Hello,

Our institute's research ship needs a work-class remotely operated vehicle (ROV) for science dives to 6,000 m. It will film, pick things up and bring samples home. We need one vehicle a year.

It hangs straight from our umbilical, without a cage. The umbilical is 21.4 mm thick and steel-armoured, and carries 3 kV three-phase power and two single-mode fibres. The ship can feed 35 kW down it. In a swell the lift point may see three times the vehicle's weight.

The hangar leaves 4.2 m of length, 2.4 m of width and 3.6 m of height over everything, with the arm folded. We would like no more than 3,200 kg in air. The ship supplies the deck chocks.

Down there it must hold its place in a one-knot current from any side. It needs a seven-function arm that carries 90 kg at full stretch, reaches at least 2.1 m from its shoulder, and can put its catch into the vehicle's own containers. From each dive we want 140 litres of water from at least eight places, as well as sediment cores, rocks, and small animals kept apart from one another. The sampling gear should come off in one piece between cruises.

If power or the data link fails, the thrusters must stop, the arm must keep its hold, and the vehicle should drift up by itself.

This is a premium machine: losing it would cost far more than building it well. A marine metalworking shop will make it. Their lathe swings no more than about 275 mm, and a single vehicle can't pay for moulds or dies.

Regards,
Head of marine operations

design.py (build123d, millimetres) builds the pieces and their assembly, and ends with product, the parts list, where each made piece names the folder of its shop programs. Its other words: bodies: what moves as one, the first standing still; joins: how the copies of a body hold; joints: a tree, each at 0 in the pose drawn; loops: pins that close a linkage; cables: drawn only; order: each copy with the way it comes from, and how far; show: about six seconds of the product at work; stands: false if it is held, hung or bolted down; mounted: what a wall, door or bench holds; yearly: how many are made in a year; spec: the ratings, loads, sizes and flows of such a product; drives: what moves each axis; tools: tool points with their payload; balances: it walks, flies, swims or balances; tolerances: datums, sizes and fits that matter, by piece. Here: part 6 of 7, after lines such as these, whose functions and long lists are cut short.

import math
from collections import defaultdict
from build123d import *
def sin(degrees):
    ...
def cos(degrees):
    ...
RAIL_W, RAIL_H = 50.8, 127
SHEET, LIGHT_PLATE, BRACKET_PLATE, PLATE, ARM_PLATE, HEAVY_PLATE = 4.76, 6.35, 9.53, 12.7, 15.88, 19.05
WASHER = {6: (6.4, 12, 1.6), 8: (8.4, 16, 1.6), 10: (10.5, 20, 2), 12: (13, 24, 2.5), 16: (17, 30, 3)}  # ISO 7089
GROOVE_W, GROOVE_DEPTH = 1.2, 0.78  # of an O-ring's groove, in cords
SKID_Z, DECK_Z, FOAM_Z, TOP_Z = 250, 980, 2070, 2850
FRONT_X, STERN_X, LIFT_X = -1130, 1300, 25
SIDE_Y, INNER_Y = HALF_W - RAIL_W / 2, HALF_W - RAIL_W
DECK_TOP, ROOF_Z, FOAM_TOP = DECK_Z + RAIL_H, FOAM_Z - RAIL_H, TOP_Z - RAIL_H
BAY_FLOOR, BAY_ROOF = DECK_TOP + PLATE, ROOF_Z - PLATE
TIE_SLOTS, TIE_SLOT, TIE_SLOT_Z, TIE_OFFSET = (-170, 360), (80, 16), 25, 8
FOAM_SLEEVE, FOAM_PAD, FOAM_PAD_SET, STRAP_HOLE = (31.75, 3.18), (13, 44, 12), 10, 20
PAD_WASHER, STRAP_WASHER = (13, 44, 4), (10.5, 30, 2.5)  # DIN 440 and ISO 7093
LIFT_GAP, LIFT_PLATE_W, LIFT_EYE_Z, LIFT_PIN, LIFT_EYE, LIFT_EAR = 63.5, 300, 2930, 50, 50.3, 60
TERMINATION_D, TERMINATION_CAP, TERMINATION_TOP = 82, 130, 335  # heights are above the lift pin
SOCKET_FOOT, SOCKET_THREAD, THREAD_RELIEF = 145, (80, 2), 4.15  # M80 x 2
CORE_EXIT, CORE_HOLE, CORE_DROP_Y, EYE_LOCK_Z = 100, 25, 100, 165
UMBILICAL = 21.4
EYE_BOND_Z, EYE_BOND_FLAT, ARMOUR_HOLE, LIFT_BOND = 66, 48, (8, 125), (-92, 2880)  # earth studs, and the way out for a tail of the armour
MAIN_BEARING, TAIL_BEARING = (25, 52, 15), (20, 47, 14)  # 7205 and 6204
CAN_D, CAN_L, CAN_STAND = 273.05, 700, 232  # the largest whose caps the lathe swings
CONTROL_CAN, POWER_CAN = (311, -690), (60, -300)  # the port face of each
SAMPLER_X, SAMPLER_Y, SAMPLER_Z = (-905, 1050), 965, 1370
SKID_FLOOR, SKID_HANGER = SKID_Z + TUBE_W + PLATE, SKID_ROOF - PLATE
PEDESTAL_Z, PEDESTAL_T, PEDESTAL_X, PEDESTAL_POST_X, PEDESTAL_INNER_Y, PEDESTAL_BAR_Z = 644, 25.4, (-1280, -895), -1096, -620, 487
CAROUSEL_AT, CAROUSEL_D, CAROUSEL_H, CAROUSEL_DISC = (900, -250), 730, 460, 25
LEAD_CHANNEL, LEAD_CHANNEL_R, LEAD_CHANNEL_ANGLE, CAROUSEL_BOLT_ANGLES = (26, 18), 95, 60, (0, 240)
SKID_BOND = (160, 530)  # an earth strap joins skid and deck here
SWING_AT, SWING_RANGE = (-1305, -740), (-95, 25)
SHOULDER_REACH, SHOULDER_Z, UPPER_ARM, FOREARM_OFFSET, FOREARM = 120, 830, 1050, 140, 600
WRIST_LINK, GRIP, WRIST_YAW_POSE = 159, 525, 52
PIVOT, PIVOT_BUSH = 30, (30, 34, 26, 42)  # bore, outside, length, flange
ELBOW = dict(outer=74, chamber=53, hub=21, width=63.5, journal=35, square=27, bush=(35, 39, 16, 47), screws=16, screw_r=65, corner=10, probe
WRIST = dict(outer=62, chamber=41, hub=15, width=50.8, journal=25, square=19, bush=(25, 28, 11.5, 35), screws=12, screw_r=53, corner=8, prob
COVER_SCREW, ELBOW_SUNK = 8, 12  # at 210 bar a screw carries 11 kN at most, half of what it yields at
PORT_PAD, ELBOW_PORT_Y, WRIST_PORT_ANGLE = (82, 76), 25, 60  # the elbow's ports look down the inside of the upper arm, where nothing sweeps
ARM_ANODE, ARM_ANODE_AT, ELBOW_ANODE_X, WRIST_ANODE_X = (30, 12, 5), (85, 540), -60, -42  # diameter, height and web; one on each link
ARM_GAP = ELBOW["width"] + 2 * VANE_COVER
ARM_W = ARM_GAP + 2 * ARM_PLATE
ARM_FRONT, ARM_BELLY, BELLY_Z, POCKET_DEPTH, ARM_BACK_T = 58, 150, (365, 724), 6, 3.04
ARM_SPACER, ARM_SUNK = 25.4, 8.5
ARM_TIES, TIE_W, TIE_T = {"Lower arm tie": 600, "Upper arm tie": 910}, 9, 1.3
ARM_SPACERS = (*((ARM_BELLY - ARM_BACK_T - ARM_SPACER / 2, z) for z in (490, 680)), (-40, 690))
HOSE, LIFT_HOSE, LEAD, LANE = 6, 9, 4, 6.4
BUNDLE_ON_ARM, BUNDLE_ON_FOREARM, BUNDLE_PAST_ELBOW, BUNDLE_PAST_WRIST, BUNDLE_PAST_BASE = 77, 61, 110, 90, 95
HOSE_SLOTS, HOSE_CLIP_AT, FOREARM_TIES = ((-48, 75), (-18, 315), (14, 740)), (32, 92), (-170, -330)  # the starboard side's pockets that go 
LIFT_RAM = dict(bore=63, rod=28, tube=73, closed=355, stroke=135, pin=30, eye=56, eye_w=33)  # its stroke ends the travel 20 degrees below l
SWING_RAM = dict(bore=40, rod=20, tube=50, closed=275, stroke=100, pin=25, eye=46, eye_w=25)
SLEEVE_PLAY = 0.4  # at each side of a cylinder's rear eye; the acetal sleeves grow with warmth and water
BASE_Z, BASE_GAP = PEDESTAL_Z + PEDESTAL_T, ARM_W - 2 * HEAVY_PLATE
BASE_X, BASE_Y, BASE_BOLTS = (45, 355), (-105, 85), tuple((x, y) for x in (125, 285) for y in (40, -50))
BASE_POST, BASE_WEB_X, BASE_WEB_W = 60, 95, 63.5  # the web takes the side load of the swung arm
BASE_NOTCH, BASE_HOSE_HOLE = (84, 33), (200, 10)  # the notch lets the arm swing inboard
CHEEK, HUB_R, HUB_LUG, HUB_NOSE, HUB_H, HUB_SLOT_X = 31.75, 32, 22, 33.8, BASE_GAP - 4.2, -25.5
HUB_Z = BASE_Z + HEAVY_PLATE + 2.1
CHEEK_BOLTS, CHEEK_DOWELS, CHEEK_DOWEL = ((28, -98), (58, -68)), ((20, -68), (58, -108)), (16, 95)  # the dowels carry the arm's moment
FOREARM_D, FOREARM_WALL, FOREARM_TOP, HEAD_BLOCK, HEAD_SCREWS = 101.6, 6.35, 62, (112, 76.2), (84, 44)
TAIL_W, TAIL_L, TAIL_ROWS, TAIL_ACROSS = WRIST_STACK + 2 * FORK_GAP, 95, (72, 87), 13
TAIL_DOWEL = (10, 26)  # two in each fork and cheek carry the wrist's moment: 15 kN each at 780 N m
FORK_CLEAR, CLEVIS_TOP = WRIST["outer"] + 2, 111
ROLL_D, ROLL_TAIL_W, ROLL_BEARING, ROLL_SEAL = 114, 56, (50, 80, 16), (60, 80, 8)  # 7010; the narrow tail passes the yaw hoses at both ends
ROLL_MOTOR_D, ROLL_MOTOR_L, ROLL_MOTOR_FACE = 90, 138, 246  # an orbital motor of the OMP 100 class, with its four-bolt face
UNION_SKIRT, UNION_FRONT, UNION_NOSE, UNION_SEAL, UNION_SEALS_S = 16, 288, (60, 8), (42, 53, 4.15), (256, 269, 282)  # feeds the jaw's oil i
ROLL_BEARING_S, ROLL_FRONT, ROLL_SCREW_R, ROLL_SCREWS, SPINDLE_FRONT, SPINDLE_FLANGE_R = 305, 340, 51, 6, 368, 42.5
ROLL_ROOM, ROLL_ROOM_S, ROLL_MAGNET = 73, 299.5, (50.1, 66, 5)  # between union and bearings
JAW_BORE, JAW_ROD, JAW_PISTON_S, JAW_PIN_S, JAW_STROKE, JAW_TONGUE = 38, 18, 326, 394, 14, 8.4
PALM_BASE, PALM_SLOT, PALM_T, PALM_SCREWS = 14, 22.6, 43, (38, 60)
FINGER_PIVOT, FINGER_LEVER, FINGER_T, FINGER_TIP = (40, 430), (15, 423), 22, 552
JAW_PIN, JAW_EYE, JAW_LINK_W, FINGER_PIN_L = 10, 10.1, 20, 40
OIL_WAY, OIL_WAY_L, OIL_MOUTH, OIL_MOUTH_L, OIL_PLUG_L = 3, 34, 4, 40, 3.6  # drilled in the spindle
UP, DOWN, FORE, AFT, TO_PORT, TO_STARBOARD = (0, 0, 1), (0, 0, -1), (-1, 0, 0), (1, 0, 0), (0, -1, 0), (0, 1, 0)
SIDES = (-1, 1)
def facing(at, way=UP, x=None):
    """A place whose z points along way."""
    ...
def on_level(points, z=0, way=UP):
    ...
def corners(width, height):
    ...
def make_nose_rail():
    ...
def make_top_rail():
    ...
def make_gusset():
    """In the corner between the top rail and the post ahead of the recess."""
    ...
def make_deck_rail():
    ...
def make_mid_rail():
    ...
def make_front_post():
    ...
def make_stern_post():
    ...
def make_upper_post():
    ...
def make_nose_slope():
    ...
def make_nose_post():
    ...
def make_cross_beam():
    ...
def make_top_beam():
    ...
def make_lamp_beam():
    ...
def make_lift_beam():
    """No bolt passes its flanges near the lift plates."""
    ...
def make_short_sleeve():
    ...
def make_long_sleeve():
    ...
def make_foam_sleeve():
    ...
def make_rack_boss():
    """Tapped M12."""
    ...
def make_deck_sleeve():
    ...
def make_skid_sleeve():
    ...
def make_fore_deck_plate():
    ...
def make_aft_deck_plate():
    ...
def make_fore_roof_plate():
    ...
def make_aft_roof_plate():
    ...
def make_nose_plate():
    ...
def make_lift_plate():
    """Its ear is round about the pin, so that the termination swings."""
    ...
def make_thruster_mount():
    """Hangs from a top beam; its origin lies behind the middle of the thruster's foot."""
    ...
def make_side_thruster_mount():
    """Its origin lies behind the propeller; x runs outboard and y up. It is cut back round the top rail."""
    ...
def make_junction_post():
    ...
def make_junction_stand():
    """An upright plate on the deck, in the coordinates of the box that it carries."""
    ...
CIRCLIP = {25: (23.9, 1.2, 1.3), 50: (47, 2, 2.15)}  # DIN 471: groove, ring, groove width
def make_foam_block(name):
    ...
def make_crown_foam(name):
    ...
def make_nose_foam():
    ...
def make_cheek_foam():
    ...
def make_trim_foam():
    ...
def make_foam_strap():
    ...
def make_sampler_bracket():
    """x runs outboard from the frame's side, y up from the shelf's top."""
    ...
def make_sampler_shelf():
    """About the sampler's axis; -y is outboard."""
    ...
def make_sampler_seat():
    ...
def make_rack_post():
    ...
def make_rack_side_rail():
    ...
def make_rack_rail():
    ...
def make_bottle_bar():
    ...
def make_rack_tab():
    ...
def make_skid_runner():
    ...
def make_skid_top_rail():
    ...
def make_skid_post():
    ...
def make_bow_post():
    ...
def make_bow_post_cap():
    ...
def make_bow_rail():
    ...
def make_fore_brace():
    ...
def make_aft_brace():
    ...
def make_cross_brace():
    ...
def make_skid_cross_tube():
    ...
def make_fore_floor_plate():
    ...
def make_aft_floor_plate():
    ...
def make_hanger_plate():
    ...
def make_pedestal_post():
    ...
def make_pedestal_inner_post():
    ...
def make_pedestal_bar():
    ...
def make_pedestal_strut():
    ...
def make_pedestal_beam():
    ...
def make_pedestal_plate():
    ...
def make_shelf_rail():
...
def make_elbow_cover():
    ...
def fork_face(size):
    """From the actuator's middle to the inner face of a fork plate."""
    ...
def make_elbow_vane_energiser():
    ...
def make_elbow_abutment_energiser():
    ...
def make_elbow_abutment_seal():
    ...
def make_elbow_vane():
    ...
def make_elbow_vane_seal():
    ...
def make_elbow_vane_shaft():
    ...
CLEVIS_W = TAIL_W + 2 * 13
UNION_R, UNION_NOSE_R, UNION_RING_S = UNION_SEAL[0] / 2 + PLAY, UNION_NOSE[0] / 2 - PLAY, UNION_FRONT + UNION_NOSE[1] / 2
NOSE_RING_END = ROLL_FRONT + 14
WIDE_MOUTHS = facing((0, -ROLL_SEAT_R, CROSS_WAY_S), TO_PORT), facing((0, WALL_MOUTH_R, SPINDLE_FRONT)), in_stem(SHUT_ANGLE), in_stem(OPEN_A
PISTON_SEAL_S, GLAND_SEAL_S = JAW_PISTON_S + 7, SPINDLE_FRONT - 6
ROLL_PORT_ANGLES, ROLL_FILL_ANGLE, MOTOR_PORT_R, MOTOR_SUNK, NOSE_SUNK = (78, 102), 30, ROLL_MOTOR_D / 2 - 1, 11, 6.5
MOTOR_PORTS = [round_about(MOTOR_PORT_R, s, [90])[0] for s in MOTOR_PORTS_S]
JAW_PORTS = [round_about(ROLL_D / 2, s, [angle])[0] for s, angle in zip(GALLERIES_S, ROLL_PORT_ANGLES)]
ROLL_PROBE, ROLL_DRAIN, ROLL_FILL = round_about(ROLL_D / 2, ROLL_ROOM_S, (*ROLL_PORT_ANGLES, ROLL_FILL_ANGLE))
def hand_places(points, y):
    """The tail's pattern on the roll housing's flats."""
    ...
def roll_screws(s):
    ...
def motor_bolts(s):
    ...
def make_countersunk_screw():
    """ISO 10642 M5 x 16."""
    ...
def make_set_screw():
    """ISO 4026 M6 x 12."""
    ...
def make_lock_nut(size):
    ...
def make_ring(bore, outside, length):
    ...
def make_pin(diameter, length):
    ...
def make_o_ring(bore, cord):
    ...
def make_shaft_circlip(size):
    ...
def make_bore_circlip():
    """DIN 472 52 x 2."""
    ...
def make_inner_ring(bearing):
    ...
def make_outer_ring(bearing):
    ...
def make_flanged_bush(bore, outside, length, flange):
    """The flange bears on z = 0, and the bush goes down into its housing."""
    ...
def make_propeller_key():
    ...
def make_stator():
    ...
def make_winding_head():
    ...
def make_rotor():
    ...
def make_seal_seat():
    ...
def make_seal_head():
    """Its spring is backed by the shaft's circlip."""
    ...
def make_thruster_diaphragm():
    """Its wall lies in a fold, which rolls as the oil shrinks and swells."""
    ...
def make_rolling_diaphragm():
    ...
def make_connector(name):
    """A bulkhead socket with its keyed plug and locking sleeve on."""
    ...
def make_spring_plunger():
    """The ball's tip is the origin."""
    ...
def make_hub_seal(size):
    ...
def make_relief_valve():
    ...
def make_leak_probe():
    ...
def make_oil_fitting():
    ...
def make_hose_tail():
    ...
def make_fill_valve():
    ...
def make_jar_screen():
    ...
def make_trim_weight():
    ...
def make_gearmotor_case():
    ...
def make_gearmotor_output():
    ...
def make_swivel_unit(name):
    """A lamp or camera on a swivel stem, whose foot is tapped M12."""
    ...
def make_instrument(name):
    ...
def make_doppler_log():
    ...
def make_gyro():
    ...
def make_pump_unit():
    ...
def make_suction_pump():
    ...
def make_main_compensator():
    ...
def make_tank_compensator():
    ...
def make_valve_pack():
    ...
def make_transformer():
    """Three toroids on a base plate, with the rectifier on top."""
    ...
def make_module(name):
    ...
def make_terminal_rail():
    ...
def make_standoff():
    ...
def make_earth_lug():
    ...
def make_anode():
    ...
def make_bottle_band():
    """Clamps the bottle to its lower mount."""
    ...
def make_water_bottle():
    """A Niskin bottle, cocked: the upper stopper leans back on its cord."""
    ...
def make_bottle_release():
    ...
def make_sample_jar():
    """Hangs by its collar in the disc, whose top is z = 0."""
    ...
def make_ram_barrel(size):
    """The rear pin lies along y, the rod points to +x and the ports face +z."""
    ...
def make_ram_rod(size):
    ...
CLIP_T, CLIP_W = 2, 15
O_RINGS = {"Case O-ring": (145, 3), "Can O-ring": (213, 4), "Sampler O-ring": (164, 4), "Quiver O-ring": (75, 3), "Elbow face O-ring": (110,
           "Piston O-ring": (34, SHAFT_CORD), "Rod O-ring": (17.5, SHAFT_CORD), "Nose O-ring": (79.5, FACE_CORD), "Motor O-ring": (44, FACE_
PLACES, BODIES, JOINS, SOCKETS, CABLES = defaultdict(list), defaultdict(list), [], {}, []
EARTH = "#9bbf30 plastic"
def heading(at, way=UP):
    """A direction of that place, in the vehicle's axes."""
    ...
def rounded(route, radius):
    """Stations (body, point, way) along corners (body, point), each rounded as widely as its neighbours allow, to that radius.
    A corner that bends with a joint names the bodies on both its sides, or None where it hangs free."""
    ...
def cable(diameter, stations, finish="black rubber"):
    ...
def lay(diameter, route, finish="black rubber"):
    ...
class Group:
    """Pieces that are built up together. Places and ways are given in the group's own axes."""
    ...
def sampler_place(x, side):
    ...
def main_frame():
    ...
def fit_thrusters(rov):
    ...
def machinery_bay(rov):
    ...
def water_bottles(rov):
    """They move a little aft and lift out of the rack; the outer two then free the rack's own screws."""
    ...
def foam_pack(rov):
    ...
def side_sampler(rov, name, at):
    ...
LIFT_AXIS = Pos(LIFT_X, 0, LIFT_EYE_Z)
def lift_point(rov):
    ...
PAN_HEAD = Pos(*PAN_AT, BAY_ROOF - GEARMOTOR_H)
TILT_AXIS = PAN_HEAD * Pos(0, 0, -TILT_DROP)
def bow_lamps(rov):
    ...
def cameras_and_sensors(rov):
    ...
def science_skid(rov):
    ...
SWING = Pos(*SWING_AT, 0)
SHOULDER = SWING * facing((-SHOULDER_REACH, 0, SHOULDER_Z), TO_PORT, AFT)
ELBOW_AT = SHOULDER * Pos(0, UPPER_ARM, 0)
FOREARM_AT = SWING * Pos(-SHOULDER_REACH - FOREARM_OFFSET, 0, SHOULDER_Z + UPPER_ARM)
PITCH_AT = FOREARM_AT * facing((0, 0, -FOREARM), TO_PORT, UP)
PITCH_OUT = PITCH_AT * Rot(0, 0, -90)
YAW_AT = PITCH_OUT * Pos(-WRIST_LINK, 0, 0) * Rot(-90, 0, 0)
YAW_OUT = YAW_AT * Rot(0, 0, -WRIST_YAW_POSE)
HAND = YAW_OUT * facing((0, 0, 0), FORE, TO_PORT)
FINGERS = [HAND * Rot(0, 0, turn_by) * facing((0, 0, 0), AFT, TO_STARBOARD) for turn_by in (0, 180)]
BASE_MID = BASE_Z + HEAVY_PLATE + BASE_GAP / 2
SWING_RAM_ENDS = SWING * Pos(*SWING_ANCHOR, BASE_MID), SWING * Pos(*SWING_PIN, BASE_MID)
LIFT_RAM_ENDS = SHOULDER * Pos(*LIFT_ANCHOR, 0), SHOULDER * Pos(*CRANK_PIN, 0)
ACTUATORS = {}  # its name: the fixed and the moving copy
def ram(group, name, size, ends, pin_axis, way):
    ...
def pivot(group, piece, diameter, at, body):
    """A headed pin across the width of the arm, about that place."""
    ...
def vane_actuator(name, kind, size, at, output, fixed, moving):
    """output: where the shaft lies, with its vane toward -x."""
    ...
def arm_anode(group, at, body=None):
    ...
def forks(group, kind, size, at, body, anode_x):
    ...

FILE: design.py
def hand():
    unit = Group("hand", HAND, "hand")
    housing = unit.put("Roll housing")
    drive = unit.within("roll drive")
    ACTUATORS["wrist roll"] = drive.unit([("Roll motor case", Location(), "hand"), ("Roll motor output", Location(), "palm")])
    drive.put("Motor key", way=AFT, body="palm", press=ACTUATORS["wrist roll"][1])
    drive.put("Motor O-ring", Pos(0, 0, ROLL_MOTOR_FACE + GROOVE_DEPTH * FACE_CORD / 2))
    union = drive.within("rotary union")
    union_block = union.put("Union block")
    for s in UNION_SEALS_S:
        union.put("Union seal", Pos(0, 0, s), press=union_block)
    union.put("Union O-ring", Pos(0, 0, UNION_RING_S))
    drive.take(union)
    drive.screws(10, 45, motor_bolts(UNION_FRONT - MOTOR_SUNK))
    unit.take(drive)
    seat = unit.put("Roll bearing housing")
    for name, at in zip(("wrist roll 1", "wrist roll 2", "jaw 1", "jaw 2", "wrist roll drain"), (*MOTOR_PORTS, *JAW_PORTS, ROLL_DRAIN)):
        unit.connect(name, at, "Hose nipple")
    unit.each("Fill valve", [ROLL_FILL], 30)
    unit.put("Roll angle probe", ROLL_PROBE, heading(ROLL_PROBE), glue=seat)
    unit.socket("wrist roll probe", ROLL_PROBE * Pos(0, 0, 4))
    core = unit.within("spindle", body="palm")
    spindle = core.put("Wrist spindle")
    for mouth in WIDE_MOUTHS:
        core.put("Wide oil plug", mouth * Pos(0, 0, -OIL_PLUG_L - 0.4), heading(mouth), 60, press=spindle)
    nose = core.within("nose ring", body="hand")
    nose.put("Lip seal", facing((0, 0, NOSE_RING_END - 1), DOWN), press=nose.put("Roll nose ring"))
    nose.put("Nose O-ring", Pos(0, 0, ROLL_FRONT - GROOVE_DEPTH * FACE_CORD / 2), DOWN)
    core.take(nose, DOWN)
    for k in (1, 0):
        inner, _ = core.bearing("Roll bearing", Pos(0, 0, ROLL_BEARING_S + k * ROLL_BEARING[2]), "palm", "hand", DOWN)
        JOINS.append([inner, spindle, "press"])
    core.put("Circlip 50", Pos(0, 0, ROLL_BEARING_S - CIRCLIP[50][1]), DOWN, snap=spindle)
    core.put("Roll magnet ring", Pos(0, 0, ROLL_ROOM_S - ROLL_MAGNET[2] / 2), DOWN, glue=spindle)
    unit.take(core)
    unit.screws(6, 130, roll_screws(NOSE_RING_END - NOSE_SUNK))
    plunger = unit.within("piston", body="jaw piston")
    piston = plunger.put("Jaw piston")
    plunger.put("Piston O-ring", Pos(0, 0, PISTON_SEAL_S), DOWN)
    unit.take(plunger)
    ACTUATORS["jaw"] = [spindle, piston]
    gland = unit.within("gland", body="palm")
    gland.put("Jaw gland", press=spindle)
    gland.put("Piston O-ring", Pos(0, 0, GLAND_SEAL_S))
    gland.put("Rod O-ring", Pos(0, 0, GLAND_SEAL_S))
    unit.take(gland)
    palm = unit.put("Palm", body="palm")
    unit.screws(8, 25, on_level(corners(*PALM_SCREWS[::-1]), SPINDLE_FRONT + PALM_BASE), body="palm")
    for k, at in enumerate(FINGERS, 1):
        finger = Group(f"finger {k}", at, f"finger {k}")
        finger.put("Jaw pin", Pos(*FINGER_LEVER, -FINGER_T / 2), press=finger.put("Finger"))
        lean = math.degrees(math.atan2(FINGER_LEVER[1] - JAW_PIN_S, FINGER_LEVER[0]))
        finger.put("Jaw link", Pos(FINGER_LEVER[0] / 2, (FINGER_LEVER[1] + JAW_PIN_S) / 2, JAW_TONGUE / 2 + 0.2) * Rot(0, 0, lean), body=f"link {k}")
        unit.take(finger, (0, 3 - 2 * k, 0))
        unit.put("Finger pin", facing((-FINGER_PIN_L / 2, (3 - 2 * k) * FINGER_PIVOT[0], FINGER_PIVOT[1]), AFT), AFT, body="palm", press=palm)
    unit.put("Jaw pin", facing((-FINGER_T / 2, 0, JAW_PIN_S), AFT), AFT, body="jaw piston", press=piston)
    return unit, housing


def dowelled(limb, at, places, face, into, body):
    """Dowels and screws through two cheeks, whose outer faces lie at face, into the tail between them."""
    for place in places(TAIL_DOWELS, (TAIL_W - TAIL_DOWEL[1]) / 2):
        limb.put("Wrist dowel", at * place, heading(at * place), 40, body, press=into)
    limb.screws(8, 5 * int((face - TAIL_W / 2 + 15) / 5), [at * place for place in places(TAIL_SCREWS, face)], body=body)


def forearm_and_wrist():
    limb = Group("forearm", body="forearm")
    tube = limb.put("Forearm tube", FOREARM_AT * Pos(0, 0, CLEVIS_TOP - FOREARM), weld=limb.put("Forearm clevis", PITCH_AT))
    limb.put("Forearm head", FOREARM_AT, weld=tube)
    limb.put("Forearm cap", FOREARM_AT * Pos(0, 0, FOREARM_TOP), weld=tube)
    for z in FOREARM_TIES:
        limb.in_place("Hose tie", FOREARM_AT * Pos(0, 0, z), "tied", tie=tube)
    limb.take(vane_actuator("wrist pitch", "Wrist", WRIST, PITCH_AT, PITCH_OUT, "forearm", "wrist"), DOWN)
    dowelled(limb, PITCH_AT, tail_places, CLEVIS_W / 2, ACTUATORS["wrist pitch"][0], "forearm")
    forks(limb, "Wrist", WRIST, PITCH_OUT, "wrist", WRIST_ANODE_X)
    limb.take(vane_actuator("wrist yaw", "Wrist", WRIST, YAW_AT, YAW_OUT, "wrist", "hand"), FORE)
    dowelled(limb, YAW_AT, tail_places, TAIL_W / 2 + WRIST["fork"], ACTUATORS["wrist yaw"][0], "wrist")
    forks(limb, "Wrist", WRIST, YAW_OUT, "hand", WRIST_ANODE_X)
    unit, housing = hand()
    limb.take(unit, heading(HAND))
    dowelled(limb, HAND, hand_places, TAIL_W / 2 + WRIST["fork"], housing, "hand")
    return limb


def upper_arm():
    limb = Group("upper arm", SHOULDER, "upper arm")
    limb.put("Starboard arm side", Pos(0, 0, -ARM_W / 2))
    for x, y in ARM_SPACERS:
        limb.put("Arm spacer", Pos(x, y, 0))
    limb.screws(8, 20, on_level(ARM_SPACERS, ARM_SUNK - ARM_W / 2, DOWN))
    limb.take(vane_actuator("elbow", "Elbow", ELBOW, ELBOW_AT * Rot(0, 0, -90), ELBOW_AT, "upper arm", "forearm"))
    limb.put("Port arm side", Pos(0, 0, ARM_GAP / 2))
    limb.screws(8, 20, on_level(ARM_SPACERS, ARM_W / 2 - ARM_SUNK))
    limb.screws(COVER_SCREW, 120, on_level(ELBOW_SCREWS, ARM_W / 2 - ELBOW_SUNK))
    arm_anode(limb, facing((*ARM_ANODE_AT, -ARM_W / 2), DOWN))
    clip = facing((*HOSE_CLIP_AT, -ARM_W / 2), DOWN, AFT)
    limb.each("Hose clip", [clip], 40)
    limb.screws(6, 16, [clip * Pos(0, 0, CLIP_T)])
    return limb

def manipulator(rov):
    arm = Group("arm")
    sole = arm.put("Base sole", SWING * Pos(0, 0, BASE_Z))
    walls = [arm.put(piece, SWING * facing((sum(ends) / 2, y, BASE_MID), TO_PORT, AFT), weld=sole) for piece, ends, y in (("Base side", BASE_X, BASE_Y[0] + HEAVY_PLATE), ("Base inner side", INNER_SIDE_X, BASE_Y[1]))]
    walls.append(arm.put("Base web", SWING * Pos(BASE_WEB_X, BASE_Y[1] - HEAVY_PLATE - BASE_WEB_W / 2, BASE_MID), weld=[sole, walls[1]]))
    arm.put("Base top", SWING * Pos(0, 0, BASE_MID + BASE_GAP / 2), weld=walls)
    crank = Group("swing crank", body="shoulder")
    hub = crank.put("Swing hub", SWING * Pos(0, 0, HUB_Z))
    for at in (facing((0, 0, HUB_Z), DOWN), facing((0, 0, HUB_Z + HUB_H))):
        crank.put("Pivot bush", SWING * at, heading(at), press=hub)
    ram(crank, "swing", SWING_RAM, SWING_RAM_ENDS, UP, AFT)
    crank.put("Swing crank pin", SWING * Pos(*SWING_PIN, HUB_Z), press=hub)
    arm.take(crank, FORE, 450)
    for side in SIDES:
        arm.put("Swing sleeve", SWING_RAM_ENDS[0] * facing((0, 0, side * (SWING_RAM["eye_w"] / 2 + SLEEVE_PLAY)), (0, 0, side)), AFT)
    pivot(arm, "Pivot pin", PIVOT, SWING * Pos(0, 0, BASE_MID), "frame")
    pivot(arm, "Swing anchor pin", SWING_RAM["pin"], SWING_RAM_ENDS[0], "frame")
    cheeks = [arm.put(piece, SHOULDER * Pos(0, 0, z), way, body="shoulder") for piece, z, way in (("Port cheek", HUB_NOSE / 2, TO_PORT), ("Starboard cheek", -HUB_NOSE / 2 - CHEEK, TO_STARBOARD))]
    arm.screws(12, 80, [SHOULDER * p for p in on_level(CHEEK_BOLTS, HUB_NOSE / 2 + CHEEK - 13)], body="shoulder")
    for at in on_level(CHEEK_DOWELS, -CHEEK_DOWEL[1] / 2):
        arm.put("Cheek dowel", SHOULDER * at, TO_PORT, body="shoulder", press=hub)
    for cheek, side in zip(cheeks, (1, -1)):
        arm.put("Pivot bush", SHOULDER * facing((0, 0, side * (HUB_NOSE / 2 + CHEEK)), (0, 0, side)), (0, -side, 0), body="shoulder", press=cheek)
    ram(arm, "lift", LIFT_RAM, LIFT_RAM_ENDS, TO_PORT, UP)
    arm.put("Lift crank pin", LIFT_RAM_ENDS[1] * Pos(0, 0, -HUB_NOSE / 2 - CHEEK), TO_PORT, body="shoulder", press=cheeks)
    arm.take(upper_arm(), UP, 600)
    for side in SIDES:
        arm.put("Lift sleeve", LIFT_RAM_ENDS[0] * facing((0, 0, side * (LIFT_RAM["eye_w"] / 2 + SLEEVE_PLAY)), (0, 0, side)), FORE, body="upper arm")
    for at in (SHOULDER, LIFT_RAM_ENDS[0]):
        pivot(arm, "Pivot pin", PIVOT, at, "upper arm")
    arm.put("Arm back", SHOULDER, AFT, body="upper arm")
    arm.screws(6, 12, [SHOULDER * facing((ARM_BELLY, y, side * BACK_SCREW_Y), AFT) for _, y in ARM_SPACERS[:2] for side in SIDES], body="upper arm")
    for name, y in ARM_TIES.items():
        arm.in_place(name, SWING * Pos(-SHOULDER_REACH, 0, SHOULDER_Z + y), "tied", "upper arm", tie="Port arm side-1")
    forks(arm, "Elbow", ELBOW, ELBOW_AT, "forearm", ELBOW_ANODE_X)
    arm.take(forearm_and_wrist(), FORE)
    arm.screws(10, 35, [FOREARM_AT * facing((x, side * (fork_face(ELBOW) + ARM_PLATE), z), (0, side, 0)) for side in SIDES for x, z in corners(*HEAD_SCREWS)], body="forearm")
    rov.take(arm, [(0, 0, 10), (-900, 0, 0)])
    rov.screws(16, 45, [SWING * p for p in on_level(BASE_BOLTS, PEDESTAL_Z, DOWN)], through="Pedestal plate", washer=True)


def vehicle():
    rov = Group("vehicle")
    rov.steps += main_frame().steps
    fit_thrusters(rov)
    machinery_bay(rov)
    bow_lamps(rov)
    foam_pack(rov)
    water_bottles(rov)
    science_skid(rov)
    manipulator(rov)
    cameras_and_sensors(rov)
    for k, (side, x) in enumerate(((side, x) for side in SIDES for x in SAMPLER_X), 1):
        side_sampler(rov, f"sampler {k}", sampler_place(x, side))
    lift_point(rov)
    for rail, z in (("Deck rail", DECK_Z), ("Mid rail", ROOF_Z)):
        for x in TIE_SLOTS:
            rov.in_place(f"{rail} tie", facing((x - TIE_OFFSET, -SIDE_Y, z + RAIL_H / 2), AFT, TO_STARBOARD), "tied", tie=f"{rail}-1")
    return rov


ROV = vehicle()


def copies(piece, part):
    return [at * part for at in PLACES[piece]]


# ================================================================ Harness

STRAP, PUMP_LEAD, SIGNAL, POWER, OIL_LINE, SUCTION_HOSE = 5.5, 7, 11, 15, 10, 25  # diameters


def lead_out(name, diameter):
    """The straight length at a socket."""
    body, at = SOCKETS[name]
    return [(body, (at * Pos(0, 0, z)).position) for z in (0, 5 * diameter)]


def run(start, end, diameter, *via, finish="black rubber"):
    """From socket to socket; via: corners on the frame, or (body, corner)."""
    lay(diameter, [*lead_out(start, diameter), *(p if len(p) == 2 else ("frame", p) for p in via), *lead_out(end, diameter)[::-1]], finish)


def service_loop(start, radius, y, turn_by):
    """Spare cable, coiled in front of the control can."""
    angles = range(start, start + turn_by + 1, 45)
    return [(CONTROL_CAN[0] + radius * cos(a), y, BAY_FLOOR + CAN_STAND + radius * sin(a)) for a in angles]


def nozzle_slack():
    """Two loose turns on the deck, which the arm draws out with the nozzle."""
    return [(-850 - 215 * sin(a), 45 - 215 * cos(a), BAY_FLOOR + 20 + 28 * a / 360) for a in range(0, 811, 45)]


def pan_turn(radius, start, end, top, drop):
    """A loose turn about the pan motor, over the bracket, which winds and unwinds as the head pans."""
    angles = range(start, end + 1, 45)
    bodies = [*["frame"] * (len(angles) - 2), ("frame", None), (None, "pan head")]
    return [(body, (PAN_HEAD * Pos(radius * cos(a), radius * sin(a), top - drop * (a - start) / (end - start))).position) for body, a in zip(bodies, angles)]


def camera_loop():
    """The camera's cable comes in along the tilt axis, where it only twists."""
    way = (("pan head", 0, -190, 90), (("pan head", "camera"), 0, -190, 0), ("camera", 0, -86, 0))
    return [*pan_turn(130, 0, 225, 50, 25), *((body, (TILT_AXIS * Pos(*at)).position) for body, *at in way)]


def under_shroud(radius):
    return CAROUSEL_AT[0] + radius * cos(LEAD_CHANNEL_ANGLE), CAROUSEL_AT[1] + radius * sin(LEAD_CHANNEL_ANGLE), SKID_FLOOR + CAROUSEL_DISC - LEAD_CHANNEL[1] + 6


lay(UMBILICAL, [("termination", (LIFT_X, 0, LIFT_EYE_Z + z)) for z in (SOCKET_FOOT, TERMINATION_TOP + 450)], "steel")
SOCKETS["termination"] = "termination", LIFT_AXIS * facing((0, 0, CORE_EXIT + 5 * POWER), DOWN)  # the cores leave the armour in the cone
# Control
run("control can 1", "white box 4", SIGNAL, *service_loop(0, 158, -825, 360), (530, -720, 1340), (650, -680, 1360), (740, -670, 1440))
run("control can 5", "valve control", SIGNAL, *service_loop(135, 200, -800, 360), (170, -700, 1420), (150, -610, 1330), (150, -540, 1220), (80, -470, 1140), (80, 100, 1140), (-30, 120, 1080))
run("control can 8", "window box 1", SIGNAL, *service_loop(180, 180, -812, 360), (160, -730, 1260), (120, -740, 1150), (-240, -740, 1150), (-300, -850, 1120))
run("control can 10", "power can 1", POWER, (60, -780, 1250), (-60, -780, 1350), (-140, -780, 1680), (-105, -660, 1660), (-130, 615, 1650), finish="#d8261e plastic")
run("control can 2", "stern camera 2", SIGNAL, (440, -760, 1250), (510, -730, 1150), (1050, -730, 1150), (1120, -640, 1090), (1236, -560, 1090), (1236, 100, 1090), (1129, 170, 1000))
run("control can 3", "gyro", SIGNAL, (440, -770, 1450), (440, -500, 1450), (520, -440, 1530), (610, -380, 1600))
run("control can 4", "bow camera 2", SIGNAL, (360, -740, 1600), (360, -740, 1910), (-1130, -740, 1910), (-1130, 220, 1910))
run("control can 7", "acoustic beacon 1", SIGNAL, (230, -760, 1530), (190, -720, 1640), (190, -720, 1910), (-700, -720, 1910), (-750, -610, 1950), (-750, -480, 2010), (-750, -480, 2700), (-755, -425, 2790), (-755, -425, 2890), (-1080, -330, 2890))
run("control can 9", "zoom camera", SIGNAL, (160, -795, 1395), (80, -710, 1430), (-770, -710, 1440), (-830, -610, 1500), (-880, -520, 1580), (-980, -460, 1640), (-1090, -420, 1680), (-1090, -380, 1910), (-1090, 150, 1910), (-1190, 390, 1850), *camera_loop())
# Power
run("termination", "tank 1", POWER, ("termination", (LIFT_X, CORE_DROP_Y, LIFT_EYE_Z + CORE_EXIT)), (LIFT_X, CORE_DROP_Y, 1870), (-60, 210, 1800), (-130, 290, 1720), (-220, 360, 1660))
run("tank 4", "power can 6", POWER, (-120, 740, 1618), (77, 740, 1618), (77, 730, 1765))
run("tank 3", "control can 6", POWER, (-70, 70, 1600), (10, -20, 1550), (110, -90, 1510), (160, -150, 1420), (150, -780, 1420))
run("power can 2", "fore port thruster", POWER, (-200, 615, 1700), (-300, 460, 1800), (-400, 400, 1910), (-400, -290, 1910), (-480, -370, 1860))
run("power can 3", "fore starboard thruster", POWER, (-150, 615, 1780), (-250, 480, 1880), (-520, 480, 1900))
run("power can 4", "starboard lifter", POWER, (-70, 615, 1850), (-160, 520, 1910), (-400, 500, 1910), (-540, 560, 1900), (-540, 740, 2010), (-440, 745, 2120))
run("power can 5", "port lifter", POWER, (20, 615, 1910), (-390, 570, 1910), (-480, 500, 1970), (-480, -640, 1970), (-440, -745, 2060))
run("power can 7", "aft lifter", POWER, (160, 615, 1860), (210, 540, 1960), (210, 150, 1960), (590, 150, 1960))
run("power can 8", "aft starboard thruster", POWER, (230, 615, 1810), (300, 570, 1910), (870, 570, 1910), (870, 580, 1570))
run("power can 9", "aft port thruster", POWER, (280, 615, 1690), (270, -600, 1670), (550, -600, 1670), (650, -640, 1600), (780, -650, 1580))
run("power can 10", "pump power", POWER, (134, 615, 1530), (134, -30, 1530), (150, -100, 1490), (150, -100, 1140), (960, -100, 1140))
# Earth straps
run("earth eye", "earth lift plate", STRAP, ("termination", (LIFT_X, -110, LIFT_EYE_Z - 30)), (LIFT_X + 20, -190, LIFT_BOND[1]), finish=EARTH)
run("earth tank", "earth deck by the tank", STRAP, finish=EARTH)
run("earth skid", "earth deck over the skid", STRAP, *((SKID_BOND[0], SKID_BOND[1] + 120, z) for z in (945, 1150)), finish=EARTH)
ARMOUR_TAIL = ((-60, -65, EYE_BOND_Z + 5), (-55, -100, 110), (0, -95, ARMOUR_HOLE[1]), (0, -16, ARMOUR_HOLE[1]), (0, -16, SOCKET_FOOT))
lay(STRAP, [*lead_out("earth armour", 2), *(("termination", (LIFT_AXIS * Pos(*at)).position) for at in ARMOUR_TAIL)], EARTH)
# Lamps, cameras and sensors
run("window box 2", "nose lamp 2 2", SIGNAL, (-360, -780, 1140), (-1030, -780, 1140), (-1030, -780, 1870), (-1080, -670, 1910), (-1140, -550, 1890), (-1150, -450, 1950), (-1170, -400, 2070), (-1250, -340, 2150), (-1330, -280, 2230), (-1350, -240, 2350), (-1420, -200, 2450), (-1530, -160, 2510))
run("nose lamp 2 1", "nose lamp 1 2", SIGNAL)
run("window box 6", "nose lamp 3 1", SIGNAL, (-640, -800, 960), (-730, -730, 1030), (-810, -630, 1070), (-900, -520, 1110), (-900, -520, 1580), (-980, -500, 1680), (-1030, -450, 1760), (-1080, -410, 1840), (-1170, -385, 1915), (-1175, -330, 2030), (-1210, -230, 2120), (-1280, -150, 2190), (-1350, -70, 2260), (-1350, 0, 2370), (-1350, 70, 2480), (-1440, 120, 2560))
run("nose lamp 3 2", "nose lamp 4 1", SIGNAL)
run("window box 3", "port bow lamp 1", SIGNAL, (-360, -770, 1150), (-1020, -770, 1150), (-1020, -770, 1860), (-1060, -680, 1920), (-1110, -570, 1880), (-1160, -540, 1890), (-1160, -540, 2010))
run("port bow lamp 2", "starboard bow lamp 2", SIGNAL, (-1180, -840, 2100), (-1180, 520, 2100))
run("window box 4", "pan 1", SIGNAL, (-360, -800, 1270), (-460, -760, 1340), (-550, -700, 1410), (-610, -650, 1510), (-680, -610, 1610), (-750, -610, 1720), (-850, -590, 1800), (-930, -520, 1870), (-1040, -460, 1910), (-1110, -390, 1910), (-1110, 380, 1910), (-1260, 420, 1890))
run("pan 2", "tilt 1", SIGNAL, *pan_turn(160, 120, 480, 85, 25), ("pan head", (-1470, 735, 1790)))
run("window box 5", "scanning sonar 2", SIGNAL, (-660, -800, 960), (-750, -730, 1020), (-830, -640, 1070), (-900, -540, 1070), (-900, -540, 1570), (-960, -510, 1680), (-1030, -460, 1770), (-1120, -440, 1860), (-1160, -390, 1950), (-1180, -320, 2070), (-1250, -250, 2160), (-1365, -170, 2220), (-1365, -170, 2850))
run("white box 1", "doppler log", SIGNAL, (840, -630, 1430), (650, -630, 1400), (650, -630, 1100), (550, -580, 1030), (440, -530, 980), (320, -470, 960), (320, 360, 960), (230, 420, 890))
run("white box 2", "water probe 1", SIGNAL, (820, -660, 1440), (840, -570, 1350), (840, -550, 920), (760, -490, 840), (400, -490, 840), (320, -460, 750), (240, -430, 650), (160, -400, 550))
run("white box 3", "altimeter 1", SIGNAL, (800, -590, 1450), (710, -560, 1350), (710, -560, 890), (300, -560, 890))
run("white box 5", "carousel 1", SIGNAL, (1220, -620, 1080), (1220, 150, 1080), (1220, 150, 420), under_shroud(470), under_shroud(116))
run("white box 6", "suction power", SIGNAL, (1080, -570, 1130), (990, -490, 1090), (890, -430, 1040), (810, -370, 960), (700, -300, 940), (600, -240, 890), (510, -190, 810))
run("stern camera 1", "bottle release", SIGNAL, (1250, 520, 860), (1312, 700, 870), (1312, 780, 1000), (1312, 780, 1950), (1312, 0, 1950), (1370, 0, 2150))
run("bow camera 1", "sampler 1 pump 1", PUMP_LEAD, (-1190, 470, 1895), (-1070, 420, 1895), (-1070, -640, 1895), (-985, -700, 1895), (-985, -785, 1800), (-985, -785, 1315), (-905, -800, 1315))
run("sampler 1 pump 2", "sampler 3 pump 2", PUMP_LEAD, *((x, side * y, z) for side in SIDES for x, y, z in ((-960, 760, 1200), (-1115, 700, BAY_FLOOR + 5))[::-side]))
run("sampler 3 pump 1", "sampler 4 pump 1", PUMP_LEAD, (-880, 810, 1250), (-750, 843, DECK_TOP + 5), (900, 843, DECK_TOP + 5), (1025, 810, 1250))
run("sampler 4 pump 2", "sampler 2 pump 2", PUMP_LEAD, *((x, side * y, z) for side in (1, -1) for x, y, z in ((1150, 780, 1180), (1285, 740, BAY_FLOOR + 5))[::side]))
# Oil and water
run("compensator 1", "window box 7", OIL_LINE, (-90, -760, 1730), (-120, -650, 1670), (-170, -590, 1570), (-220, -590, 1190), (-320, -640, 1120), (-360, -720, 1030), (-450, -790, 970))
run("tank compensator oil", "tank 2", OIL_LINE, (230, 370, 1300), (150, 300, 1505), (-150, 160, 1505), (-310, 150, 1575))
run("tank compensator level", "valve level", LEAD, (490, 260, 1190), (395, 245, 1190), (395, 245, 860), (110, 150, 800))
run("main compensator level", "valve 21", LEAD, (-600, -270, 1190), (-600, -260, 960), (-400, 8, 860))
run("compensator 2", "pump motor oil", OIL_LINE, (230, -790, 1905), (590, -730, 1905), (590, -700, 1150), (610, -260, 1160), (985, -200, 1230), finish="stainless steel")
run("compensator 3", "white box 7", OIL_LINE, (390, -740, 1650), (390, -700, 1380), (1070, -700, 1380))
run("compensator 4", "valve oil", OIL_LINE, (-240, -760, 1430), (-230, -610, 1360), (-230, -610, 960), (-230, 90, 960), (-150, 110, 910), (-50, 90, 830))
run("main compensator oil", "pump make-up", POWER, (-395, -500, 1190), (-440, -700, 1172), (-420, -835, 1172), (615, -835, 1172), (630, -300, 1190), (1000, -180, 1330), finish="stainless steel")
run("pump pressure", "valve pressure", POWER, (1020, -30, 1170), (970, 100, 1140), (40, 100, 1140), (-20, 140, 1020), (-110, 150, 930))
run("pump return", "valve return", POWER, (930, -40, 1170), (880, 10, 1060), (820, 60, 960), (720, 110, 900), (-90, 165, 885))
run("carousel suction", "suction inlet", SUCTION_HOSE, (720, -40, 950), (600, -40, 870), (530, -60, 750))
run("carousel nozzle", "nozzle", SUCTION_HOSE, (930, -90, 1110), (860, -170, 1160), (-600, -170, 1160), *nozzle_slack(), (-1100, 260, 1200), (-1290, 460, 1150))

# The arm's bundle bends about the axis of each joint. It slides in the clip at the arm's foot, and its bight behind the pedestal
# holds 300 mm in hand for the 130 that swing and lift draw out. The bows at elbow and wrist are their slack.


def by_arm(body, x, y, out):
    """A corner in the plane of the folded arm, about the lift axis, and so far to starboard."""
    return body, (SHOULDER * Pos(x, y, -out)).position


def by_wrist(body, x, y, out):
    return by_arm(body, x - FOREARM_OFFSET, y + UPPER_ARM - FOREARM, out)


def on_hand(x, s, y=92):
    return "hand", (HAND * Pos(x, y, s)).position


BUNDLE = {
    "bight": by_arm("frame", 900, -185, BUNDLE_PAST_BASE), "rise": by_arm("frame", 790, -185, BUNDLE_PAST_BASE), "crest": by_arm("frame", 540, 65, BUNDLE_PAST_BASE),
    "over the base": by_arm("frame", 480, 60, BUNDLE_PAST_BASE), "swing": by_arm((None, "shoulder"), 85, 12, 170), "lift": by_arm(("shoulder", "upper arm"), 0, 0, BUNDLE_ON_ARM), "clip": by_arm("upper arm", 0, HOSE_CLIP_AT[1] + CLIP_W / 2, BUNDLE_ON_ARM),
    "cylinder": by_arm("upper arm", 0, 280, BUNDLE_ON_ARM), "window": by_arm("upper arm", 0, 680, BUNDLE_ON_ARM),
    "off the arm": by_arm("upper arm", 0, 935, BUNDLE_ON_ARM), "past the fork": by_arm("upper arm", 0, 985, BUNDLE_PAST_ELBOW),
    "elbow": by_arm(("upper arm", "forearm"), 0, UPPER_ARM + 25, BUNDLE_PAST_ELBOW), "head": by_arm("forearm", -FOREARM_OFFSET, UPPER_ARM + 25, BUNDLE_PAST_ELBOW),
    "past the head": by_arm("forearm", -FOREARM_OFFSET, 980, BUNDLE_PAST_ELBOW), "onto the tube": by_arm("forearm", -FOREARM_OFFSET, 912, BUNDLE_ON_FOREARM),
    "fan": by_wrist("forearm", 0, 260, BUNDLE_ON_FOREARM), "off the tube": by_wrist("forearm", 0, 200, BUNDLE_ON_FOREARM), "clevis": by_wrist("forearm", 0, 130, BUNDLE_PAST_WRIST),
    "pitch": by_wrist(("forearm", "wrist"), 5, -55, BUNDLE_PAST_WRIST + 5), "link": by_wrist("wrist", -95, 40, BUNDLE_PAST_WRIST - 10),
    "yaw": by_wrist(("wrist", "hand"), -WRIST_LINK, 105, 0), "hand": on_hand(0, 105),
}
BUNDLE_STATIONS = rounded(list(BUNDLE.values()), 200)
ARM_LINES = {  # diameter; lane (aft on the upper arm, to starboard); where it leaves the bundle; its corners from there
    "lift 1": (LIFT_HOSE, (-2.75, 0.7), "cylinder", [by_arm("upper arm", -8, 365, 82), by_arm("upper arm", -8, 380, 40)]),
    "lift 2": (LIFT_HOSE, (-2.75, -0.75), "clip", [by_arm("upper arm", -37, 155, 80), by_arm("upper arm", -37, 168, 45)]),
    "lift 3": (LEAD, (-2.3, 1.75), "cylinder", [by_arm("upper arm", -8, 328, 88), by_arm("upper arm", -8, 332, 40)]),
    **{f"swing {k}": (LEAD if k == 3 else HOSE, (3.5, k - 2), "crest", [("frame", (SWING_AT[0] + BASE_HOSE_HOLE[0] + x, SWING_AT[1] + 30, z)) for z in (900, BASE_MID + 45)]) for k, x in ((1, 10), (2, -10), (3, 0))},
    "elbow 1": (HOSE, (2.5, -1), "window", [by_arm("upper arm", 28, 755, 72), by_arm("upper arm", 28, 795, 30), by_arm("upper arm", -ELBOW_PORT_Y, 870, 0)]),
    "elbow 2": (HOSE, (2.5, 0), "window", [by_arm("upper arm", 40, 755, 78), by_arm("upper arm", 40, 795, 30), by_arm("upper arm", ELBOW_PORT_Y, 870, 0)]),
    "elbow probe": (LEAD, (2.5, 1), "window", [by_arm("upper arm", 52, 750, 84), by_arm("upper arm", 52, 785, 30), by_arm("upper arm", 40, 880, -44)]),
    "wrist pitch 1": (HOSE, (-1.5, -1), "fan", [by_wrist("forearm", 44, 200, 42), by_wrist("forearm", 64, 150, 10), by_wrist("forearm", 74, 100, 0)]),
    "wrist pitch 2": (HOSE, (1.5, -1), "fan", [by_wrist("forearm", -55, 190, 45), by_wrist("forearm", -82, 120, 0)]),
    "wrist pitch probe": (LEAD, (1.5, 0), "fan", [by_wrist("forearm", -66, 195, 45), by_wrist("forearm", -62, 150, -45), by_wrist("forearm", -41, 112, -72), by_wrist("forearm", -41, 76, -72)]),
    "wrist yaw 1": (HOSE, (1.5, 1), "fan", [by_wrist("forearm", -70, 215, 55), by_wrist("forearm", -70, 175, -45), by_wrist("forearm", 0, 125, -85), by_wrist(("forearm", "wrist"), 5, -25, -85), by_wrist("wrist", -62, 0, -112)]),
    "wrist yaw 2": (HOSE, (-1.5, 1), "clevis", [by_wrist(("forearm", "wrist"), 20, -35, 115), by_wrist("wrist", -62, 0, 115)]),
    "wrist yaw probe": (LEAD, (-1.5, 0), "clevis", [by_wrist(("forearm", "wrist"), 20, -30, 82), by_wrist("wrist", -60, 30, 78)]),
    "wrist roll 1": (HOSE, (-0.5, 0), "hand", []),
    "wrist roll 2": (HOSE, (0.5, 0), "hand", [on_hand(0, 165, 100)]),
    "jaw 1": (HOSE, (-0.5, -1), "hand", [on_hand(14, 200, 88)]),
    "jaw 2": (HOSE, (-0.5, 1), "hand", [on_hand(-14, 200, 88)]),
    "wrist roll probe": (LEAD, (0.5, -1), "hand", [on_hand(22, 200, 96), on_hand(24, 270, 92)]),
    "wrist roll drain": (HOSE, (0.5, 1), "hand", [on_hand(-22, 200, 96), on_hand(-24, 265, 96)]),
}
TRUNK_X = -460


def in_lane(lane, leave):
    """The stations of a line that keeps its lane in the bundle, as far as that corner."""
    stations = []
    for body, at, way in BUNDLE_STATIONS[: 2 * list(BUNDLE).index(leave) + 1]:
        across = Vector(TO_STARBOARD).cross(way).normalized()
        stations.append((body, at + (across * lane[0] + way.cross(across) * lane[1]) * LANE, way))
    return stations


def arm_line(name, source, *via):
    """From a socket on the frame, through the bundle, to the arm's socket of that name."""
    diameter, lane, leave, branch = ARM_LINES[name]
    shared = in_lane(lane, leave)
    (_, first, _), (body, last, way), x = shared[0], shared[-1], TRUNK_X - LANE * lane[1]
    start = lead_out(source, diameter)
    feed = [*start, *(("frame", p) for p in (*(via or [(x, *tuple(start[1][1])[1:])]), (x, first.Y, first.Z), first))]
    end, (moving, corner) = lead_out(name, diameter)
    tail = [(body, last), (body, last + way * 2 * diameter), *branch, ((body, moving) if name.startswith(("lift", "swing")) else moving, corner), end]
    cable(diameter, [*rounded(feed, 12 * diameter)[:-1], *shared, *rounded(tail, 12 * diameter)[1:]])


for port_number, line in enumerate(sorted(set(ARM_LINES) - {"wrist roll drain"}, key=lambda name: (ARM_LINES[name][1], name)), 1):
    arm_line(line, f"valve {port_number}")
arm_line("wrist roll drain", "main compensator drain", (-420, -490, 1190), (-365, -400, 1190), (-365, -400, 1050), (-466, -600, 950))


if __name__ == "__main__":
    assembly = Compound(children=[
        *copies("Deck rail", make_deck_rail()),  # Deck rail
        *copies("Front post", make_front_post()),  # Front post
        *copies("Stern post", make_stern_post()),  # Stern post
        *copies("Mid rail", make_mid_rail()),  # Mid rail
        *copies("Upper post", make_upper_post()),  # Upper post
        *copies("Nose slope", make_nose_slope()),  # Nose slope
        *copies("Nose post", make_nose_post()),  # Nose post
        *copies("Deck sleeve", make_deck_sleeve()),  # Deck sleeve
        *copies("Nose rail", make_nose_rail()),  # Nose rail
        *copies("Top rail", make_top_rail()),  # Top rail
        *copies("Gusset", make_gusset()),  # Gusset
        *copies("Cross beam", make_cross_beam()),  # Cross beam
        *copies("Lift beam", make_lift_beam()),  # Lift beam
        *copies("Top beam", make_top_beam()),  # Top beam
        *copies("Lamp beam", make_lamp_beam()),  # Lamp beam
        *copies("Short sleeve", make_short_sleeve()),  # Short sleeve
        *copies("Long sleeve", make_long_sleeve()),  # Long sleeve
        *copies("Foam sleeve", make_foam_sleeve()),  # Foam sleeve
        *copies("Rack boss", make_rack_boss()),  # Rack boss
        *copies("Lift plate", make_lift_plate()),  # Lift plate
        *copies("Thruster mount", make_thruster_mount()),  # Thruster mount
        *copies("Side thruster mount", make_side_thruster_mount()),  # Side thruster mount
        *copies("Fore deck plate", make_fore_deck_plate()),  # Fore deck plate
        *copies("Aft deck plate", make_aft_deck_plate()),  # Aft deck plate
        *copies("Fore roof plate", make_fore_roof_plate()),  # Fore roof plate
        *copies("Aft roof plate", make_aft_roof_plate()),  # Aft roof plate
        *copies("Nose plate", make_nose_plate()),  # Nose plate
        *copies("Junction stand", make_junction_stand()),  # Junction stand
        *copies("Junction post", make_junction_post()),  # Junction post
        *copies("Sampler bracket", make_sampler_bracket()),  # Sampler bracket
        *copies("Sampler shelf", make_sampler_shelf()),  # Sampler shelf
        *copies("Sampler seat", make_sampler_seat()),  # Sampler seat
        *copies("Output cone", make_output_cone()),  # Output cone
        *copies("Case O-ring", make_o_ring(*O_RINGS["Case O-ring"])),  # Case O-ring
        *copies("Face seal seat", make_seal_seat()),  # Face seal seat
        *copies("Thruster shaft", make_thruster_shaft()),  # Thruster shaft
        *copies("Encoder magnet", make_pin(6, 3)),  # Encoder magnet
        *copies("Thrust bearing inner ring", make_inner_ring(MAIN_BEARING)),  # Thrust bearing inner ring
        *copies("Thrust bearing outer ring", make_outer_ring(MAIN_BEARING)),  # Thrust bearing outer ring
        *copies("Circlip 25", make_shaft_circlip(25)),  # Circlip 25
        *copies("Face seal head", make_seal_head()),  # Face seal head
        *copies("Bore circlip", make_bore_circlip()),  # Bore circlip
        *copies("Rotor", make_rotor()),  # Rotor
        *copies("Thruster case", make_thruster_case()),  # Thruster case
        *copies("Stator", make_stator()),  # Stator
        *copies("Winding head", make_winding_head()),  # Winding head
        *copies("Tail bearing inner ring", make_inner_ring(TAIL_BEARING)),  # Tail bearing inner ring
        *copies("Tail bearing outer ring", make_outer_ring(TAIL_BEARING)),  # Tail bearing outer ring
        *copies("Tail housing", make_tail_housing()),  # Tail housing
        *copies("Countersunk screw", make_countersunk_screw()),  # Countersunk screw
        *copies("Encoder board", make_encoder_board()),  # Encoder board
        *copies("Motor connector", make_connector("Motor connector")),  # Motor connector
        *copies("Power connector", make_connector("Power connector")),  # Power connector
        *copies("Hybrid connector", make_connector("Hybrid connector")),  # Hybrid connector
        *copies("Inlet connector", make_connector("Inlet connector")),  # Inlet connector
        *copies("Connector", make_connector("Connector")),  # Connector
        *copies("Fill valve", make_fill_valve()),  # Fill valve
        *copies("Washer M6", make_ring(*WASHER[6])),  # Washer M6
        *copies("Thruster diaphragm", make_thruster_diaphragm()),  # Thruster diaphragm
        *copies("Thruster spring", make_thruster_spring()),  # Thruster spring
        *copies("Tail cap", make_tail_cap()),  # Tail cap
        *copies("Propeller key", make_propeller_key()),  # Propeller key
        *copies("Duct", make_duct()),  # Duct
        *copies("Propeller", make_propeller()),  # Propeller
        *copies("Spinner", make_spinner()),  # Spinner
        *copies("Thruster cradle", make_thruster_cradle()),  # Thruster cradle
        *copies("Thruster cradle cap", make_thruster_cradle_cap()),  # Thruster cradle cap
        *copies("Main compensator", make_main_compensator()),  # Main compensator
        *copies("Stern camera", make_swivel_unit("Stern camera")),  # Stern camera
        *copies("Can tube", make_can_tube()),  # Can tube
        *copies("Can liner", make_can_liner()),  # Can liner
        *copies("Blank cap", make_blank_cap()),  # Blank cap
        *copies("Can O-ring", make_o_ring(*O_RINGS["Can O-ring"])),  # Can O-ring
        *copies("Connector cap", make_connector_cap()),  # Connector cap
        *copies("Relief valve", make_relief_valve()),  # Relief valve
        *copies("Leak probe", make_leak_probe()),  # Leak probe
        *copies("Can tray", make_can_tray()),  # Can tray
        *copies("Tray guide", make_tray_guide()),  # Tray guide
        *copies("Lock nut M6", make_lock_nut(6)),  # Lock nut M6
        *copies("Heat shoe", make_heat_shoe()),  # Heat shoe
        *copies("Gap pad", make_gap_pad()),  # Gap pad
        *copies("Tray yoke", make_tray_yoke()),  # Tray yoke
        *copies("Spring plunger", make_spring_plunger()),  # Spring plunger
        *copies("Contactor", make_module("Contactor")),  # Contactor
        *copies("Twin motor drive", make_module("Twin motor drive")),  # Twin motor drive
        *copies("Can cradle", make_can_cradle()),  # Can cradle
        *copies("Can cradle cap", make_can_cradle_cap()),  # Can cradle cap
        *copies("Tank floor", make_tank_floor()),  # Tank floor
        *copies("Tank wall", make_tank_wall()),  # Tank wall
        *copies("Tank flange", make_tank_flange()),  # Tank flange
        *copies("Transformer", make_transformer()),  # Transformer
        *copies("Tank gasket", make_tank_gasket()),  # Tank gasket
        *copies("Tank lid", make_tank_lid()),  # Tank lid
        *copies("Oil fitting", make_oil_fitting()),  # Oil fitting
        *copies("Earth lug", make_earth_lug()),  # Earth lug
        *copies("Tank compensator", make_tank_compensator()),  # Tank compensator
        *copies("Washer M12", make_ring(*WASHER[12])),  # Washer M12
        *copies("Standoff", make_standoff()),  # Standoff
        *copies("Output board", make_output_board()),  # Output board
        *copies("Fibre multiplexer", make_module("Fibre multiplexer")),  # Fibre multiplexer
        *copies("Converter", make_module("Converter")),  # Converter
        *copies("Pump cradle", make_pump_cradle()),  # Pump cradle
        *copies("Pump unit", make_pump_unit()),  # Pump unit
        *copies("Pump cradle cap", make_pump_cradle_cap()),  # Pump cradle cap
        *copies("Compensator shell", make_compensator_shell()),  # Compensator shell
        *copies("Compensator cap", make_compensator_cap()),  # Compensator cap
        *copies("Compensator spring", make_compensator_spring()),  # Compensator spring
        *copies("Compensator piston", make_compensator_piston()),  # Compensator piston
        *copies("Rolling diaphragm", make_rolling_diaphragm()),  # Rolling diaphragm
        *copies("Compensator cradle", make_compensator_cradle()),  # Compensator cradle
        *copies("Compensator cradle cap", make_compensator_cradle_cap()),  # Compensator cradle cap
        *copies("Tall cradle", make_tall_cradle()),  # Tall cradle
        *copies("Gyro cradle", make_gyro_cradle()),  # Gyro cradle
        *copies("Gyro", make_gyro()),  # Gyro
        *copies("White junction box", make_white_junction_box()),  # White junction box
        *copies("Terminal rail", make_terminal_rail()),  # Terminal rail
        *copies("Washer M8", make_ring(*WASHER[8])),  # Washer M8
        *copies("Box gasket", make_box_gasket()),  # Box gasket
        *copies("Box lid", make_box_lid()),  # Box lid
        *copies("Junction box", make_junction_box()),  # Junction box
        *copies("Box pane", make_box_pane()),  # Box pane
        *copies("Window frame", make_window_frame()),  # Window frame
        *copies("Bow lamp", make_swivel_unit("Bow lamp")),  # Bow lamp
        *copies("Bow camera", make_swivel_unit("Bow camera")),  # Bow camera
        *copies("Stern foam", make_foam_block("Stern foam")),  # Stern foam
        *copies("Rack post", make_rack_post()),  # Rack post
        *copies("Rack side rail", make_rack_side_rail()),  # Rack side rail
        *copies("Rack rail", make_rack_rail()),  # Rack rail
        *copies("Bottle bar", make_bottle_bar()),  # Bottle bar
        *copies("Rack tab", make_rack_tab()),  # Rack tab
        *copies("Water bottle", make_water_bottle()),  # Water bottle
        *copies("Bottle band", make_bottle_band()),  # Bottle band
        *copies("Bottle release", make_bottle_release()),  # Bottle release
        *copies("Mid core foam", make_foam_block("Mid core foam")),  # Mid core foam
        *copies("Fore core foam", make_foam_block("Fore core foam")),  # Fore core foam

        *copies("Recess foam", make_foam_block("Recess foam")),  # Recess foam
        *copies("Aft side foam", make_foam_block("Aft side foam")),  # Aft side foam
        *copies("Fore side foam", make_foam_block("Fore side foam")),  # Fore side foam
        *copies("Nose foam", make_nose_foam()),  # Nose foam
        *copies("Cheek foam", make_cheek_foam()),  # Cheek foam
        *copies("Foam strap", make_foam_strap()),  # Foam strap
        *copies("Foam pad", make_ring(*FOAM_PAD)),  # Foam pad
        *copies("Pad washer", make_ring(*PAD_WASHER)),  # Pad washer
        *copies("Strap washer", make_ring(*STRAP_WASHER)),  # Strap washer
        *copies("Crown foam", make_crown_foam("Crown foam")),  # Crown foam
        *copies("Narrow crown foam", make_crown_foam("Narrow crown foam")),  # Narrow crown foam
        *copies("Square crown foam", make_crown_foam("Square crown foam")),  # Square crown foam
        *copies("Skid runner", make_skid_runner()),  # Skid runner
        *copies("Skid post", make_skid_post()),  # Skid post
        *copies("Skid top rail", make_skid_top_rail()),  # Skid top rail
        *copies("Fore brace", make_fore_brace()),  # Fore brace
        *copies("Aft brace", make_aft_brace()),  # Aft brace
        *copies("Bow post", make_bow_post()),  # Bow post
        *copies("Bow post cap", make_bow_post_cap()),  # Bow post cap
        *copies("Skid sleeve", make_skid_sleeve()),  # Skid sleeve
        *copies("Bow rail", make_bow_rail()),  # Bow rail
        *copies("Skid cross tube", make_skid_cross_tube()),  # Skid cross tube
        *copies("Fore floor plate", make_fore_floor_plate()),  # Fore floor plate
        *copies("Aft floor plate", make_aft_floor_plate()),  # Aft floor plate
        *copies("Hanger plate", make_hanger_plate()),  # Hanger plate
        *copies("Cross brace", make_cross_brace()),  # Cross brace
        *copies("Pedestal post", make_pedestal_post()),  # Pedestal post
        *copies("Pedestal bar", make_pedestal_bar()),  # Pedestal bar
        *copies("Pedestal inner post", make_pedestal_inner_post()),  # Pedestal inner post
        *copies("Pedestal strut", make_pedestal_strut()),  # Pedestal strut
        *copies("Pedestal beam", make_pedestal_beam()),  # Pedestal beam
        *copies("Pedestal plate", make_pedestal_plate()),  # Pedestal plate
        *copies("Shelf rail", make_shelf_rail()),  # Shelf rail
        *copies("Shelf front", make_shelf_front()),  # Shelf front
        *copies("Shelf grating", make_shelf_grating()),  # Shelf grating
        *copies("Suction cradle", make_suction_cradle()),  # Suction cradle
        *copies("Suction pump", make_suction_pump()),  # Suction pump
        *copies("Altimeter", make_instrument("Altimeter")),  # Altimeter
        *copies("Valve pack", make_valve_pack()),  # Valve pack
        *copies("Water probe", make_instrument("Water probe")),  # Water probe
        *copies("Doppler log", make_doppler_log()),  # Doppler log
        *copies("Carousel base", make_carousel_base()),  # Carousel base
        *copies("Carousel post", make_carousel_post()),  # Carousel post
        *copies("Carousel riser", make_carousel_riser()),  # Carousel riser
        *copies("Gearmotor case", make_gearmotor_case()),  # Gearmotor case
        *copies("Gearmotor output", make_gearmotor_output()),  # Gearmotor output
        *copies("Jar disc", make_jar_disc()),  # Jar disc
        *copies("Sample jar", make_sample_jar()),  # Sample jar
        *copies("Carousel shroud", make_carousel_shroud()),  # Carousel shroud
        *copies("Carousel lid", make_carousel_lid()),  # Carousel lid
        *copies("Jar screen", make_jar_screen()),  # Jar screen
        *copies("Jar hatch", make_jar_hatch()),  # Jar hatch
        *copies("Hose tail", make_hose_tail()),  # Hose tail
        *copies("Washer M10", make_ring(*WASHER[10])),  # Washer M10
        *copies("Trim foam", make_trim_foam()),  # Trim foam
        *copies("Trim weight", make_trim_weight()),  # Trim weight
        *copies("Anode", make_anode()),  # Anode
        *copies("Tub leg", make_tub_leg()),  # Tub leg
        *copies("Tub floor", make_tub_floor()),  # Tub floor
        *copies("Tub wall", make_tub_wall()),  # Tub wall
        *copies("Tub lid", make_tub_lid()),  # Tub lid
        *copies("Basket", make_basket()),  # Basket
        *copies("Corer quiver", make_corer_quiver()),  # Corer quiver
        *copies("Quiver O-ring", make_o_ring(*O_RINGS["Quiver O-ring"])),  # Quiver O-ring
        *copies("Suction nozzle", make_suction_nozzle()),  # Suction nozzle
        *copies("Corer tube", make_corer_tube()),  # Corer tube
        *copies("Corer head", make_corer_head()),  # Corer head
        *copies("Corer flap", make_corer_flap()),  # Corer flap
        *copies("Corer handle", make_pin(HANDLE_D, HANDLE_L)),  # Corer handle
        *copies("Set screw", make_set_screw()),  # Set screw
        *copies("Shoe box", make_shoe_box()),  # Shoe box
        *copies("Shoe fin", make_shoe_fin()),  # Shoe fin
        *copies("Lock nut M16", make_lock_nut(16)),  # Lock nut M16
        *copies("Base sole", make_base_sole()),  # Base sole
        *copies("Base side", make_base_side()),  # Base side
        *copies("Base inner side", make_base_inner_side()),  # Base inner side
        *copies("Base web", make_base_web()),  # Base web
        *copies("Base top", make_base_top()),  # Base top
        *copies("Swing hub", make_swing_hub()),  # Swing hub
        *copies("Pivot bush", make_flanged_bush(*PIVOT_BUSH)),  # Pivot bush
        *copies("Swing cylinder barrel", make_ram_barrel(SWING_RAM)),  # Swing cylinder barrel
        *copies("Swing cylinder rod", make_ram_rod(SWING_RAM)),  # Swing cylinder rod
        *copies("Swing crank pin", make_swing_crank_pin()),  # Swing crank pin
        *copies("Swing sleeve", make_swing_sleeve()),  # Swing sleeve
        *copies("Pivot pin", make_pivot_pin()),  # Pivot pin
        *copies("Swing anchor pin", make_swing_anchor_pin()),  # Swing anchor pin
        *copies("Port cheek", make_port_cheek()),  # Port cheek
        *copies("Starboard cheek", make_starboard_cheek()),  # Starboard cheek
        *copies("Cheek dowel", make_pin(*CHEEK_DOWEL)),  # Cheek dowel
        *copies("Lift cylinder barrel", make_ram_barrel(LIFT_RAM)),  # Lift cylinder barrel
        *copies("Lift cylinder rod", make_ram_rod(LIFT_RAM)),  # Lift cylinder rod
        *copies("Lift crank pin", make_lift_crank_pin()),  # Lift crank pin
        *copies("Starboard arm side", make_starboard_arm_side()),  # Starboard arm side
        *copies("Arm spacer", make_arm_spacer()),  # Arm spacer
        *copies("Elbow chamber", make_elbow_chamber()),  # Elbow chamber
        *copies("Elbow abutment energiser", make_elbow_abutment_energiser()),  # Elbow abutment energiser
        *copies("Elbow abutment seal", make_elbow_abutment_seal()),  # Elbow abutment seal
        *copies("Elbow vane shaft", make_elbow_vane_shaft()),  # Elbow vane shaft
        *copies("Elbow vane", make_elbow_vane()),  # Elbow vane
        *copies("Elbow vane energiser", make_elbow_vane_energiser()),  # Elbow vane energiser
        *copies("Elbow vane seal", make_elbow_vane_seal()),  # Elbow vane seal
        *copies("Elbow hub seal", make_hub_seal(ELBOW)),  # Elbow hub seal
        *copies("Elbow face O-ring", make_o_ring(*O_RINGS["Elbow face O-ring"])),  # Elbow face O-ring
        *copies("Elbow cover", make_elbow_cover()),  # Elbow cover
